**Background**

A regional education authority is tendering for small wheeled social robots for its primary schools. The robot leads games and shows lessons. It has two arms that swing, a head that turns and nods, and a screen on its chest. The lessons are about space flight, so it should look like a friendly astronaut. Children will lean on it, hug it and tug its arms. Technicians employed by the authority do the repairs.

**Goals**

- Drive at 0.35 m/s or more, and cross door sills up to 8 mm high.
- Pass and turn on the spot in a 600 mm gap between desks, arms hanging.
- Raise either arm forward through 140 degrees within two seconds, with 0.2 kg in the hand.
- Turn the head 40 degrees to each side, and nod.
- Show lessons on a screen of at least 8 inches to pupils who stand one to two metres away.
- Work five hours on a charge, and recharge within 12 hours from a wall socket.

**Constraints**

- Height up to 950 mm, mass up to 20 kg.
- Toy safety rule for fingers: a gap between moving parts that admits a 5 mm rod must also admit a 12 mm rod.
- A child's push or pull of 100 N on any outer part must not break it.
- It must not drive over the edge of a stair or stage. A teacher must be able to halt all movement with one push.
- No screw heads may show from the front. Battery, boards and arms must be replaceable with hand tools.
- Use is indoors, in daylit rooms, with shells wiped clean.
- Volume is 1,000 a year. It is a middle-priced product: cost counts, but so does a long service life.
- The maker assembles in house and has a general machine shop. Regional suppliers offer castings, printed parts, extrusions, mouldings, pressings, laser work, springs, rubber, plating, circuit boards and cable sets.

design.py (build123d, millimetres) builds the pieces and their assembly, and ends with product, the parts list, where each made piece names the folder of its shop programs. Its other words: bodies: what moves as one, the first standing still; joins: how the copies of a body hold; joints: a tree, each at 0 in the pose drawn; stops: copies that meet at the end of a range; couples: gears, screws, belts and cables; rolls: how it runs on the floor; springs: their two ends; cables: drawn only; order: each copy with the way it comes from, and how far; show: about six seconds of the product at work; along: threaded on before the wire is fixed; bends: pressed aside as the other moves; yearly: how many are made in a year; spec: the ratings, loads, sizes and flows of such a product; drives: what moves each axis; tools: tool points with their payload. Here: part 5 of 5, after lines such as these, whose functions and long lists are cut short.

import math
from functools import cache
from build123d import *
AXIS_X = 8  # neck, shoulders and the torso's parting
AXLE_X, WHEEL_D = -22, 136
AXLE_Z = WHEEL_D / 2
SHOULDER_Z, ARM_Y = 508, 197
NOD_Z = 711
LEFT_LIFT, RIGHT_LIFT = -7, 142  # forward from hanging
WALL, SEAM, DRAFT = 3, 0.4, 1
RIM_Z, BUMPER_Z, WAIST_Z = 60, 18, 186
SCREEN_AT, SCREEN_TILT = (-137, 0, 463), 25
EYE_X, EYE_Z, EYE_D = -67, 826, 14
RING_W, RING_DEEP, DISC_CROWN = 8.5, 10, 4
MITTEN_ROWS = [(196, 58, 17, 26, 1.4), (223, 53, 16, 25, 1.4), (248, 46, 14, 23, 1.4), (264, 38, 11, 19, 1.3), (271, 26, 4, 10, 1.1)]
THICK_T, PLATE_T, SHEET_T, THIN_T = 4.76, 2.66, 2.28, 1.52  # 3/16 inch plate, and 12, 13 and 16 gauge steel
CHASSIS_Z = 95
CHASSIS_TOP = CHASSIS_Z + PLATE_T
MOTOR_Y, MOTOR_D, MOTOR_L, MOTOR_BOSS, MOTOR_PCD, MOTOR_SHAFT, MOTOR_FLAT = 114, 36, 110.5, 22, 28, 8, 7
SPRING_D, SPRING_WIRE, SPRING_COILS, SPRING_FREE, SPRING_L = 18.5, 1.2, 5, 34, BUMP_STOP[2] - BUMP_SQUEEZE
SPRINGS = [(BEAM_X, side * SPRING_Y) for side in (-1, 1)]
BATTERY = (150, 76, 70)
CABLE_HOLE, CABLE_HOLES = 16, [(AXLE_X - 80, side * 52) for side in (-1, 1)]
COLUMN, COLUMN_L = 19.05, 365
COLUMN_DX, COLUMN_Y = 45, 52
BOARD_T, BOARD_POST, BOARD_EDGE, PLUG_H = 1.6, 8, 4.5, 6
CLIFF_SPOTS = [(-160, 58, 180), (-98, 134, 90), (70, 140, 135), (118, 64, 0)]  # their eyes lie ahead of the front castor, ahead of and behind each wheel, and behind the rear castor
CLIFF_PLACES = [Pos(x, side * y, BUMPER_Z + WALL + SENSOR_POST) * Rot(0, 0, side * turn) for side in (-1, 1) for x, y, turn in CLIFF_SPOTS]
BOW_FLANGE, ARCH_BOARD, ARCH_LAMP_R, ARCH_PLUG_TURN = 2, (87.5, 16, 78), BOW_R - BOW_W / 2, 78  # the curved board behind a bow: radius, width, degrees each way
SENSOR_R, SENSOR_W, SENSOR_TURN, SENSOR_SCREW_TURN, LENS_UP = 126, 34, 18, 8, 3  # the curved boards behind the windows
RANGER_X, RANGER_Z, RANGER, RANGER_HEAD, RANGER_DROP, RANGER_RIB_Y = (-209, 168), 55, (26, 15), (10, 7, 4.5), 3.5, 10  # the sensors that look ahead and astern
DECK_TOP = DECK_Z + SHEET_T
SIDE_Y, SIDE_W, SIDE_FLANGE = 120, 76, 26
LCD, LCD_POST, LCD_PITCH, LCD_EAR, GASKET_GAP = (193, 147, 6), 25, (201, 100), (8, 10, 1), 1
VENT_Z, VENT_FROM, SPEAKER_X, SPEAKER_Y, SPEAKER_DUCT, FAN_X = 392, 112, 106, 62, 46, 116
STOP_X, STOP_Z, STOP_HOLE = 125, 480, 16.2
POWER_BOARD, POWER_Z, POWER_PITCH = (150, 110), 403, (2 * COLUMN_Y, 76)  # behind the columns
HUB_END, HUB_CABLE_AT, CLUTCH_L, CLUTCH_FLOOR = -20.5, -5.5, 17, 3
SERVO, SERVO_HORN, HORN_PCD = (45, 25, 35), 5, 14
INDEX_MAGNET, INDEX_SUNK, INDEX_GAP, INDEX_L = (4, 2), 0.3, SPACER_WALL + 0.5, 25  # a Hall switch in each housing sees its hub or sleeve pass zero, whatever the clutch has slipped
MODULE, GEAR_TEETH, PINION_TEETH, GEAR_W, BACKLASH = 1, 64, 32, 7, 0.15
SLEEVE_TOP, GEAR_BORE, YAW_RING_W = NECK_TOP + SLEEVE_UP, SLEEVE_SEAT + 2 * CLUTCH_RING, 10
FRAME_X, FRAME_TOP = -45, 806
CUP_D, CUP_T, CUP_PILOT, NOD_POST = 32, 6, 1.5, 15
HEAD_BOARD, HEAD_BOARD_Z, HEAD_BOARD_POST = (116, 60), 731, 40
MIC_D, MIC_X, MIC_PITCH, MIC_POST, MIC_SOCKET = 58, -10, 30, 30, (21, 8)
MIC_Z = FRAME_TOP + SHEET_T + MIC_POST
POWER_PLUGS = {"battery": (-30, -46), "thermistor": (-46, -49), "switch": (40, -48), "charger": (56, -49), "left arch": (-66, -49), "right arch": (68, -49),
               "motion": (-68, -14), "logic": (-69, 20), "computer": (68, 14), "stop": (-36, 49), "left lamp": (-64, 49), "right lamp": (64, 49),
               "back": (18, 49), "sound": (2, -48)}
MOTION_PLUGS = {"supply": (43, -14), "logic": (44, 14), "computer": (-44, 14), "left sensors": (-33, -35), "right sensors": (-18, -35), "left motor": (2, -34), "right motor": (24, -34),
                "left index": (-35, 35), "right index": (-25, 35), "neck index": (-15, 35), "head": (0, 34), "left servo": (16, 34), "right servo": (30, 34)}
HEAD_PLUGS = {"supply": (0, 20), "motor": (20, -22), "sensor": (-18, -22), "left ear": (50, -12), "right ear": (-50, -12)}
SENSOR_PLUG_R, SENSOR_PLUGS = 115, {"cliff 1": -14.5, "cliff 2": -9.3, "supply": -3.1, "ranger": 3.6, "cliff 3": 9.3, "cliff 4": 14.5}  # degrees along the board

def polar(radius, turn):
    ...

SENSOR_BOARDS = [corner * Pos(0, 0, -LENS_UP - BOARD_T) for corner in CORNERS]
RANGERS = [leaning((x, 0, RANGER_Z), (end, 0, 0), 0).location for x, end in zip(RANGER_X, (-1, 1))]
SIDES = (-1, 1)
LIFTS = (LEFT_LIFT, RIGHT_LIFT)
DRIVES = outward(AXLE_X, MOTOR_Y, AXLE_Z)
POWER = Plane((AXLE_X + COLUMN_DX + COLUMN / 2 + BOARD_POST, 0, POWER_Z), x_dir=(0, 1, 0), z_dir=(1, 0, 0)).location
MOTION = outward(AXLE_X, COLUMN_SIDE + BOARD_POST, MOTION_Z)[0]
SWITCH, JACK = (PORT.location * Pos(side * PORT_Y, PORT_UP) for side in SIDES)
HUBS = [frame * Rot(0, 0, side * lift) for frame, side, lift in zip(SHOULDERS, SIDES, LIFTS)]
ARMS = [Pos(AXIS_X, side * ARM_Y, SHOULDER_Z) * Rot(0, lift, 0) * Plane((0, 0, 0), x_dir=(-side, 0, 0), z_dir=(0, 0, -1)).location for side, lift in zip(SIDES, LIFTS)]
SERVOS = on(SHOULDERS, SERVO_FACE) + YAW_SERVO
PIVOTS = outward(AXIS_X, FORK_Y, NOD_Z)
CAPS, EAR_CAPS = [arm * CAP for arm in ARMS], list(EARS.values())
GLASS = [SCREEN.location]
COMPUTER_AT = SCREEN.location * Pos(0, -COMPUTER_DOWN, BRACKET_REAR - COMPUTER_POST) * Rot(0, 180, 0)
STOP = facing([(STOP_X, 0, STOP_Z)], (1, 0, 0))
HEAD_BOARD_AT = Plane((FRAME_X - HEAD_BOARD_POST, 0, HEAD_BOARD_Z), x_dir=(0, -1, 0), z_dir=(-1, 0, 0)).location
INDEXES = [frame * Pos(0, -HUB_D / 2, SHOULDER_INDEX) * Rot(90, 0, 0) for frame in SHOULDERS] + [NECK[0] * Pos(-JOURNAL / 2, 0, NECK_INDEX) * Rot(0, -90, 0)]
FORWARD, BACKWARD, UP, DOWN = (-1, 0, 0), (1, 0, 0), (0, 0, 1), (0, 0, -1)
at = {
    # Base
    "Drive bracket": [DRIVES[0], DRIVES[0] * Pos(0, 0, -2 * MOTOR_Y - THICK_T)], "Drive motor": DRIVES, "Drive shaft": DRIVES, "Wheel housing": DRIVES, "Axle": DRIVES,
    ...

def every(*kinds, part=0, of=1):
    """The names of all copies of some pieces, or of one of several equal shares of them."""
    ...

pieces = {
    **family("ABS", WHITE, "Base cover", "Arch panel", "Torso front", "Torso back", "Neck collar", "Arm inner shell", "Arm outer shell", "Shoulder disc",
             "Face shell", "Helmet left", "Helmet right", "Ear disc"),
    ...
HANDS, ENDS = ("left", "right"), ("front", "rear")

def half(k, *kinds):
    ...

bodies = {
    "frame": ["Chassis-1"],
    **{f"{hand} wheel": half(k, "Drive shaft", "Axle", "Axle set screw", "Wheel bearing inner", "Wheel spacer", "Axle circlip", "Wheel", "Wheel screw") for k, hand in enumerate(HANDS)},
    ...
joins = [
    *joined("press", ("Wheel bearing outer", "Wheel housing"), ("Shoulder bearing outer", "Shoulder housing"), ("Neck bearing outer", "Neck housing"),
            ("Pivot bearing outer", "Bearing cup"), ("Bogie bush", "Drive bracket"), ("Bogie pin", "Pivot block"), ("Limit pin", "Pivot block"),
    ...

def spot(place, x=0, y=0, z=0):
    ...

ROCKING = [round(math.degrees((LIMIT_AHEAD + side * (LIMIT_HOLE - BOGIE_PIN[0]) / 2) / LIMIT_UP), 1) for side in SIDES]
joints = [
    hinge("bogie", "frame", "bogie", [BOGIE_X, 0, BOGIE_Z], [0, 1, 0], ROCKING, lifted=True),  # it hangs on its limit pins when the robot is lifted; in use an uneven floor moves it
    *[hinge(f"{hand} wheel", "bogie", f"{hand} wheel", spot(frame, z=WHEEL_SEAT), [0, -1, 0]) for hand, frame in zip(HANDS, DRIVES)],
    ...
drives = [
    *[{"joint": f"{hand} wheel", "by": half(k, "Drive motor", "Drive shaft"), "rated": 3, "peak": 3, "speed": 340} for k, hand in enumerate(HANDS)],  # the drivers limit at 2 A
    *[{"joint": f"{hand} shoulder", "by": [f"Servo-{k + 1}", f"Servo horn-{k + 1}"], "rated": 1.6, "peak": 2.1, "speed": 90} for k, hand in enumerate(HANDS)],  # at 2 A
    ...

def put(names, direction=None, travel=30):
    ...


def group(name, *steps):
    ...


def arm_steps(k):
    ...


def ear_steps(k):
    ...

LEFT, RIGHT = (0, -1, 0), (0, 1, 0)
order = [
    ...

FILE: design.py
    group("head frame", put("Head frame-1"), put(every("Head board nut"), BACKWARD, 10), put(every("Microphone nut"), DOWN, 10),
          put(every("Head board post"), FORWARD), put("Head board-1", FORWARD), put(every("Head board screw"), FORWARD),
          put(every("Microphone post"), UP), put("Microphone array-1", UP), put(every("Microphone screw", "Microphone seal"), UP)),
    put("@head frame", FORWARD, 80), put(half(0, "Ear post"), LEFT), put(half(1, "Ear post"), RIGHT),
    group("face", put("Face shell-1"), put(every("Face insert"), BACKWARD), put(every("Chin post"), BACKWARD), put("Visor-1", FORWARD), put("Camera-1", FORWARD)),
    put("@face", FORWARD, 100), put(every("Face screw"), BACKWARD, 20), *ear_steps(0), *ear_steps(1), *arm_steps(0), *arm_steps(1),
]

# ======== Cables

def lead(diameter, colour, *route):
    """A cable along straight runs with round bends. A name in the route says which body carries the corners after it."""
    carrier, corners = "frame", []
    for item in route:
        if isinstance(item, str):
            carrier = item
        else:
            corners.append((carrier, Vector(item)))
    legs = [b - a for (_, a), (_, b) in zip(corners, corners[1:])]
    turns = [0, *[math.tan(math.radians(a.get_angle(b)) / 2) for a, b in zip(legs, legs[1:])], 0]
    fits = [0.97 * leg.length / max(a + b, 0.01) for leg, a, b in zip(legs, turns, turns[1:])]
    through = [(*corners[0], legs[0])]
    for k, (carrier, corner) in enumerate(corners[1:-1]):
        before, after, turn = legs[k].normalized(), legs[k + 1].normalized(), turns[k + 1]
        radius = min(4 * diameter + 4, fits[k], fits[k + 1])
        if turn < 0.05:
            through.append((carrier, corner, before + after))
        else:
            middle = corner + (after - before).normalized() * radius * (math.hypot(1, turn) - 1)
            through += [(carrier, corner - before * radius * turn, before), (carrier, middle, before + after), (carrier, corner + after * radius * turn, after)]
    through.append((*corners[-1], legs[-1]))
    return {"d": diameter, "finish": f"{colour} rubber", "through": [[carrier, list(point), list(along.normalized())] for carrier, point, along in through]}


def twin(diameter, apart, *route):
    """A red and a black wire side by side."""
    return [lead(diameter, colour, *[item if isinstance(item, str) else Vector(item) + Vector(apart) * side * diameter / 2 for item in route])
            for side, colour in zip(SIDES, ("red", "black"))]


def into(place, x, y, z, run):
    """Along z into a socket."""
    return [spot(place, x, y, z + run), spot(place, x, y, z)]


def from_plug(board, plug, run, *then, shift=0):
    """Straight out of a plug, and on by steps (dx, dy, dz)."""
    corners = into(board, plug[0] + shift, plug[1], BOARD_T + PLUG_H, run)[::-1]
    for step in then:
        corners.append(Vector(corners[-1]) + Vector(step))
    return corners


def from_power(name, run, *then, shift=0):
    return from_plug(POWER, POWER_PLUGS[name], run, *then, shift=shift)


def from_motion(name, run, *then):
    return from_plug(MOTION, MOTION_PLUGS[name], run, *then)


def to_sensor_board(k, name, z):
    """Down into a plug from a height."""
    return into(SENSOR_BOARDS[k], *polar(SENSOR_PLUG_R, SENSOR_PLUGS[name]), BOARD_T + PLUG_H, z - RIM_Z + LENS_UP - PLUG_H)


def to_head_board(name, run):
    return into(HEAD_BOARD_AT, *HEAD_PLUGS[name], -PLUG_H, -run)


def riser(end, y, diameter, *heights):
    """Along the outer face of a front (-1) or rear (1) column, under its cable tie."""
    return [(AXLE_X + end * (COLUMN_DX + COLUMN / 2 + diameter / 2 + 0.3), y, z) for z in heights]


def port_wire(name, place, up, deep, dy, lane, colour):
    tab, bend = spot(place, 0, up, -deep), spot(place, 0, up, -deep - 14)
    return lead(2.2, colour, *from_power(name, 14, (0, 0, -25), shift=dy), *riser(1, lane, 2.2, 280, 150), (80, lane, 140 + up), (bend[0] - 12, tab[1], bend[2]), bend, tab)


def base_lead(diameter, colour, plug, side, run, lane, dx, *below):
    """From the motion board round to a front column, down it, and through the grommet on that side."""
    front, (x, y) = -82 - run / 2 - 10 * (side > 0), CABLE_HOLES[side > 0]
    start = from_motion(plug, run)
    return lead(diameter, colour, *start, (front, start[1][1], 340), (front, side * lane, 330), *riser(-1, side * lane, diameter, 280, 150), (x + dx, y, 120), *below)


def cliff_lead(k, number):
    """The two rear ones run forward along the bumper's floor."""
    side = SIDES[k]
    plug = into(CLIFF_PLACES[k * len(CLIFF_SPOTS) + number], -7.5, 0, 7, (41, 43, 16, 16)[number])[::-1]
    rounds = [[], [], [(100, 128, 53), (100, 104, 36), (72, 76, 28), (-128, 76, 28), (-128, 76, 84)], [(84, 70, 53), (50, 72, 28), (-122, 72, 28), (-122, 72, 88)]][number]
    socket = ((2, 4, 3, 1), (3, 1, 2, 4))[k][number]
    route = [*plug, *[(x, side * y, z) for x, y, z in rounds]]
    return lead(2, "grey", *route, *to_sensor_board(k, f"cliff {socket}", route[-1][2]))


def shoulder_lamp_lead(k):
    """It winds round the hub like a clock spring, and goes through it to the lamp board."""
    side, hub, sweep = SIDES[k], HUBS[k], 330 + LIFTS[k]
    outer, inner = ((27.5, 24.5), (20, 17.5))[k]
    loop = 24.5  # room to turn into the bush

    def coil(angle, radius):
        return (AXIS_X - radius * math.sin(math.radians(angle)), side * (SIDE_Y + HUB_CABLE_AT), SHOULDER_Z - radius * math.cos(math.radians(angle)))

    turns = [coil(sweep * i / 12, outer + (inner - outer) * i / 12) for i in range(1, 12)]
    return lead(2, "white", *from_power(f"{HANDS[k]} lamp", 19, (0, 0, 21), (-45, 0, 0)), (AXIS_X + 14, side * 100, DECK_TOP + 8), coil(-10, 27), *turns[:3],
                f"{HANDS[k]} arm", *turns[3:-1], coil(sweep - 30, loop), spot(hub, 0, -loop, HUB_CABLE_AT), spot(hub, 0, 0, HUB_CABLE_AT),
                spot(CAPS[k], z=-RING_DEEP - PLUG_H))


def up_the_neck(dx, dy):
    """Through the sleeve, where a cable twists as the head turns, and on past the nod axis."""
    x = AXIS_X + dx
    return [(x, dy, DECK_TOP + 20), "neck", (x, dy, SLEEVE_TOP + 20), "head"]


CROSS_Z, OVER_Z = 345, 450  # leads pass under the power board, and over the motion board
SOCKETS = {"serial": -33, "left speaker": -23, "fan": -13, "right speaker": 23, "supply": 33}


def to_computer(name, z=CROSS_Z):
    """Down to a height, from a socket in the computer's lower row."""
    socket = spot(COMPUTER_AT, SOCKETS[name], -30, 9)
    return into(COMPUTER_AT, SOCKETS[name], -30, 9, (socket[2] - z) / math.sin(math.radians(SCREEN_TILT)))


LOOP_Z, STOP_LOOP = 290, 105  # the back shell's leads hang in loops, so that it comes 180 off before its two plugs are drawn


def back_loop(diameter, place, *end):
    """A pair of the six-way plug at the top of the power board, down to the loop and up to a speaker or the fan."""
    start = from_power("back", 18, shift=4 * place)
    return twin(diameter, RIGHT, *start, (start[1][0], start[1][1], LOOP_Z), (93, 0.7 * end[0][1], LOOP_Z), *end)


# Rails
#   Battery  14.8 V, 10 A peak: pack with its protection board, on a keyed XT30 plug. A 10 A fuse feeds the drive rail, a 4 A fuse and a diode the main switch.
#   Charge   16.8 V, 2 A: a BQ24650 on the power board, from a 19 V 90 W adaptor and a 5 A fuse. It reads the pack's thermistor, and feeds the pack through the 4 A fuse.
#            The adaptor feeds the main switch through a second diode, which shuts the pack's. So the shunt sees only the pack, and the charge ends at 0.2 A with the robot on.
#   Drive    14.8 V, 9 A peak: the battery through the relay on the power board. The stop button is in the relay coil's lead, so it cuts all six motors.
#            A stop or a charger also clears a latch, and the relay stays open until a reset on the screen makes the controller arm it again.
#            A resistor fills the rail's capacitors before the contact closes. A diode leads back to the pack what the motors generate when the robot is pushed.
#   Servo    12 V, 5 A: step-down converter on the drive rail. Drive and servo rails go to the motion board in four cores of 18 AWG, each with its own return.
#   Logic    5 V, 5 A: step-down converter behind the main switch, which stays on at a stop. The motion and head boards make their own 5 V, 1 A and 3.3 V, 0.2 A.
#   Every thin lead has its own guard: resettable fuses of 0.2 A (stop), 0.5 A (lamps, sensors) and 1.1 A (motion board, both feeds of the head), and 3 A fuses (servos).
# Loads and inputs
#   Wheel motors, 2 A each: a DRV8874 each on the motion board (0.2 ohm, on thermal vias), drive rail; they brake by shorting, and at a stop by their gearing's drag. Encoders: its timers, in the same six-core cable.
#   Shoulder servos, limited to 2 A each, and yaw servo, to 1 A: own drivers and encoders, servo rail and serial bus. Two three-core leads of 22 AWG run from the motion board,
#   to the left servo and to the right and yaw servos, so that no plug carries more than 3 A. Their three index switches: inputs of the motion board, three-core leads.
#   Nod motor, 0.5 A, limited to 1 A: DRV8871 on the head board, drive rail, two-core lead. Angle sensor: its I2C port, four-core lead. The worm holds the head: no brake.
#   Each sensor board works three infrared pairs (pulsed at 5 kHz and read through AC-coupled amplifiers, so daylight drops out), four cliff sensors
#   and one ranging sensor at 3.3 V. Its five-core lead carries 5 V, the bus, and a line that halts the wheels.
#   The motion board reads latch and charger by a five-core lead, and measures the battery and the drive rail, so it sees a stop, a low pack or a welded relay. It has the inertial sensor.
#   Stop button: two-core lead to the power board. Screen, camera and microphones: sockets of the computer, logic rail.
#   Fan and speakers: one six-way plug on the power board, which passes them on to the computer's sockets by a lead that stays in the frame.
#   Arch boards and shoulder lamps: power board, logic rail. Ear lamps: head board. All by two-core leads.
BATTERY_TOP = CHASSIS_TOP + THIN_T + BATTERY[2]
cables = [
    *twin(2.8, LEFT, *from_power("battery", 12, (0, 0, -36)), (44, -22, 280), (44, -22, BATTERY_TOP)),
    lead(1.6, "white", *from_power("thermistor", 14, (0, 0, -30)), (44, -29, 280), (44, -29, BATTERY_TOP)),
    *[port_wire("switch", SWITCH, 3.5 * side, 22, 2 * side, 46.5 + 1.2 * side, "red") for side in SIDES],
    *[port_wire("charger", JACK, 4 * side, 18.5, 1.5 * side, 51.5 + 1.2 * side, colour) for side, colour in ((1, "red"), (-1, "black"))],
    lead(3, "black", *from_power("stop", 15, (0, 14, -STOP_LOOP), (0, 28, 0)), (72, 0, STOP_Z), spot(STOP[0], z=-34)),
    lead(6, "black", *from_power("motion", 22, (0, -42, 0)), *from_motion("supply", 33)[::-1]),
    lead(4.5, "grey", *from_power("logic", 17, (0, -30, 0)), *from_motion("logic", 22)[::-1]),
    lead(4, "black", *from_power("computer", 16, (0, 28, 0)), (-30, 84, 358), (-30, SOCKETS["supply"], 358), *to_computer("supply", 358)),
    *[wire for hand, side, board in zip(HANDS, SIDES, at["Arch board"])
      for wire in twin(1.2, (0, side, 1), *from_power(f"{hand} arch", 12, (0, 0, -20)), (50, side * 56, 320), *riser(1, side * 56, 1.2, 280, 135), (77, side * 108, 135), (65, side * 142, 102),
                       *into(board, *polar(ARCH_LAMP_R, side * ARCH_PLUG_TURN), -PLUG_H, -14))],
    shoulder_lamp_lead(0), shoulder_lamp_lead(1),
    *[base_lead(4, "black", f"{hand} motor", side, run, 55, 2.8, (x + 2.8, y, 31), "bogie", spot(drive, 0, 31 - AXLE_Z, 7 - MOTOR_L), spot(drive, 0, -21, 7 - MOTOR_L))
      for hand, side, run, drive, (x, y) in zip(HANDS, SIDES, (24, 36), DRIVES, CABLE_HOLES)],
    *[base_lead(3.5, "grey", f"{hand} sensors", side, run, 49, -2.8, (x - 2.8, y, 80), *to_sensor_board(k, "supply", 80))
      for k, (hand, side, run, (x, y)) in enumerate(zip(HANDS, SIDES, (16, 28), CABLE_HOLES))],
    *[cliff_lead(k, number) for k in range(2) for number in range(len(CLIFF_SPOTS))],
    lead(2, "grey", *into(RANGERS[0], 0, 0, -BOARD_T - 4, -12)[::-1], (-191, 0, 84), *to_sensor_board(1, "ranger", 84)),
    lead(2, "grey", *into(RANGERS[1], 0, 0, -BOARD_T - 4, -12)[::-1], (146, -45, RANGER_Z), (100, -66, 46), (55, -64, 28), (-116, -68, 28), (-116, -68, 76), *to_sensor_board(0, "ranger", 76)),
    lead(3, "grey", *from_motion("computer", 16, (-21, 0, -36)), *to_computer("serial", 368)),
    lead(4, "black", *from_motion("right servo", 16, (0, 0, 26)), (-26, 8, OVER_Z), (-26, 8, 484), *into(SERVOS[1], 15, -6, 4 - SERVO[2], -28)),
    lead(3, "black", *into(SERVOS[1], 15, 6, 4 - SERVO[2], -22)[::-1], (26, 34, 496), *into(SERVOS[2], 15, -6, 4 - SERVO[2], -24)),
    lead(4, "black", *from_motion("left servo", 16, (0, 0, 26)), (-30, -12, OVER_Z), (-30, -12, 484), *into(SERVOS[0], 15, 6, 4 - SERVO[2], -24)),
    lead(4, "black", *from_motion("head", 22, (0, 0, 31)), (AXIS_X - 4, 0, OVER_Z + 5), *up_the_neck(-4, 0), *to_head_board("supply", AXIS_X - 4 - FRAME_X + HEAD_BOARD_POST - PLUG_H)),
    lead(2, "grey", *from_motion("left index", 14), *into(INDEXES[0], 0, 0, INDEX_GAP + INDEX_L, 30)),
    lead(2, "grey", *from_motion("right index", 12, (0, 0, 16), (0, 160, 0)), *into(INDEXES[1], 0, 0, INDEX_GAP + INDEX_L, 28)),
    lead(2, "grey", *from_motion("neck index", 12, (0, 0, 20), (0, 70, 0)), (-50, 0, 490), *into(INDEXES[2], 0, 0, INDEX_GAP + INDEX_L, 14)),
    lead(3, "grey", *into(COMPUTER_AT, -31, 30, 7, 50)[::-1], (AXIS_X + 3, -4, 440), *up_the_neck(3, -4), (AXIS_X + 3, -4, 745), (36, 0, 785), (36, 0, EYE_Z), (EYE_X + 22, 0, EYE_Z)),
    lead(3, "grey", *into(COMPUTER_AT, 31, 30, 7, 50)[::-1], (AXIS_X + 3, 4, 440), *up_the_neck(3, 4), (AXIS_X + 3, 4, 745), *into(Pos(MIC_X, 0, MIC_Z), *MIC_SOCKET, -3, -50)),
    lead(2.4, "grey", *into(GLASS[0], 0, 15, -WALL - GASKET_GAP - LCD[2], -52)[::-1], *into(COMPUTER_AT, 0, 29, 7, 11.7)),
    *[wire for side, speaker in zip(SIDES, at["Speaker"]) for wire in back_loop(1.6, side, (93, side * 62, CROSS_Z), spot(speaker, 0, -24, -13))],
    *back_loop(1.2, 0, (FAN_X - 5, SOCKETS["fan"], CROSS_Z), (FAN_X - 5, SOCKETS["fan"], VENT_Z - 25)),
    *[wire for k, (name, diameter) in enumerate((("left speaker", 1.6), ("fan", 1.2), ("right speaker", 1.6)), -1)
      for wire in twin(diameter, RIGHT, *from_power("sound", 12, (0, 0, CROSS_Z - 6 - POWER_Z - POWER_PLUGS["sound"][1]), shift=4 * k),
                       (-40, SOCKETS["fan"] * (k < 1) + 4 * k, CROSS_Z - 6), *to_computer(name))],
    *twin(1.4, RIGHT, "neck", *[spot(PIVOTS[0], 0, down, -NOD_POST - 12.5) for down in (-62.5, -76)], (-22, -24, 635), "head", (-22, -22, 680), (-62, -20, 680), *to_head_board("motor", 16)),
    lead(2.4, "grey", "neck", *into(PIVOTS[1], 0, -9.5, -NOD_POST - 6, -14)[::-1], (-10, 17, 668), "head", (-62, 18, 680), *to_head_board("sensor", 16)),
    *[lead(2, "white", "head", *to_head_board(f"{hand} ear", 16)[::-1], (-62, side * 88, NOD_Z), *into(ear, 0, 0, -RING_DEEP - PLUG_H, -16))
      for hand, side, ear in zip(HANDS, SIDES, EAR_CAPS)],
]

product = {
    "name": "Classroom robot", "yearly": 1000,
    "pieces": pieces, "bodies": bodies, "joins": joins, "joints": joints, "drives": drives, "order": order, "cables": cables,
    "couples": [{"follows": "yaw pinion", "drive": "head yaw", "ratio": -GEAR_TEETH / PINION_TEETH, "between": ["Neck pinion-1", "Neck gear-1"]}],
    "stops": [{"joint": "bogie", "at": end, "between": ["Drive bracket-1", "Limit pin-1"]} for end in ROCKING],
    "springs": [{"copy": copy, "from": ["bogie", [x, y, CHASSIS_Z - SPRING_L]], "to": ["frame", [x, y, CHASSIS_Z]]} for copy, (x, y) in zip(every("Bogie spring"), SPRINGS)],
    "bends": [[stop, "Bogie beam-1"] for stop in every("Bump stop")],
    "rolls": {"along": [-1, 0, 0], "wheels": [["left wheel", "Wheel-1"], ["right wheel", "Wheel-2"], ["front castor", "Castor wheel-1"], ["rear castor", "Castor wheel-2"]]},
    "tools": [{"on": f"Mitten-{k + 1}", "at": spot(arm, z=MITTEN_ROWS[2][0]), "payload_kg": 0.2} for k, arm in enumerate(ARMS)],
    "show": [{"move": {"roll": 300, "right shoulder": -RIGHT_LIFT}, "seconds": 1.6}, {"light": True, "seconds": 0.3},
             {"move": {"head yaw": 40, "head pitch": -8, "left shoulder": 140}, "seconds": 1.6},
             {"move": {"head yaw": -40, "head pitch": 8, "left shoulder": 60, "right shoulder": -70}, "seconds": 1.4},
             {"move": {"roll": 0, "head yaw": 0, "head pitch": 0, "left shoulder": 0, "right shoulder": 0}, "seconds": 1.5}],
    "spec": {"size": [None, None, 850], "grams": 18000, "volts": 14.8, "watts": 35, "run_hours": 5},
}
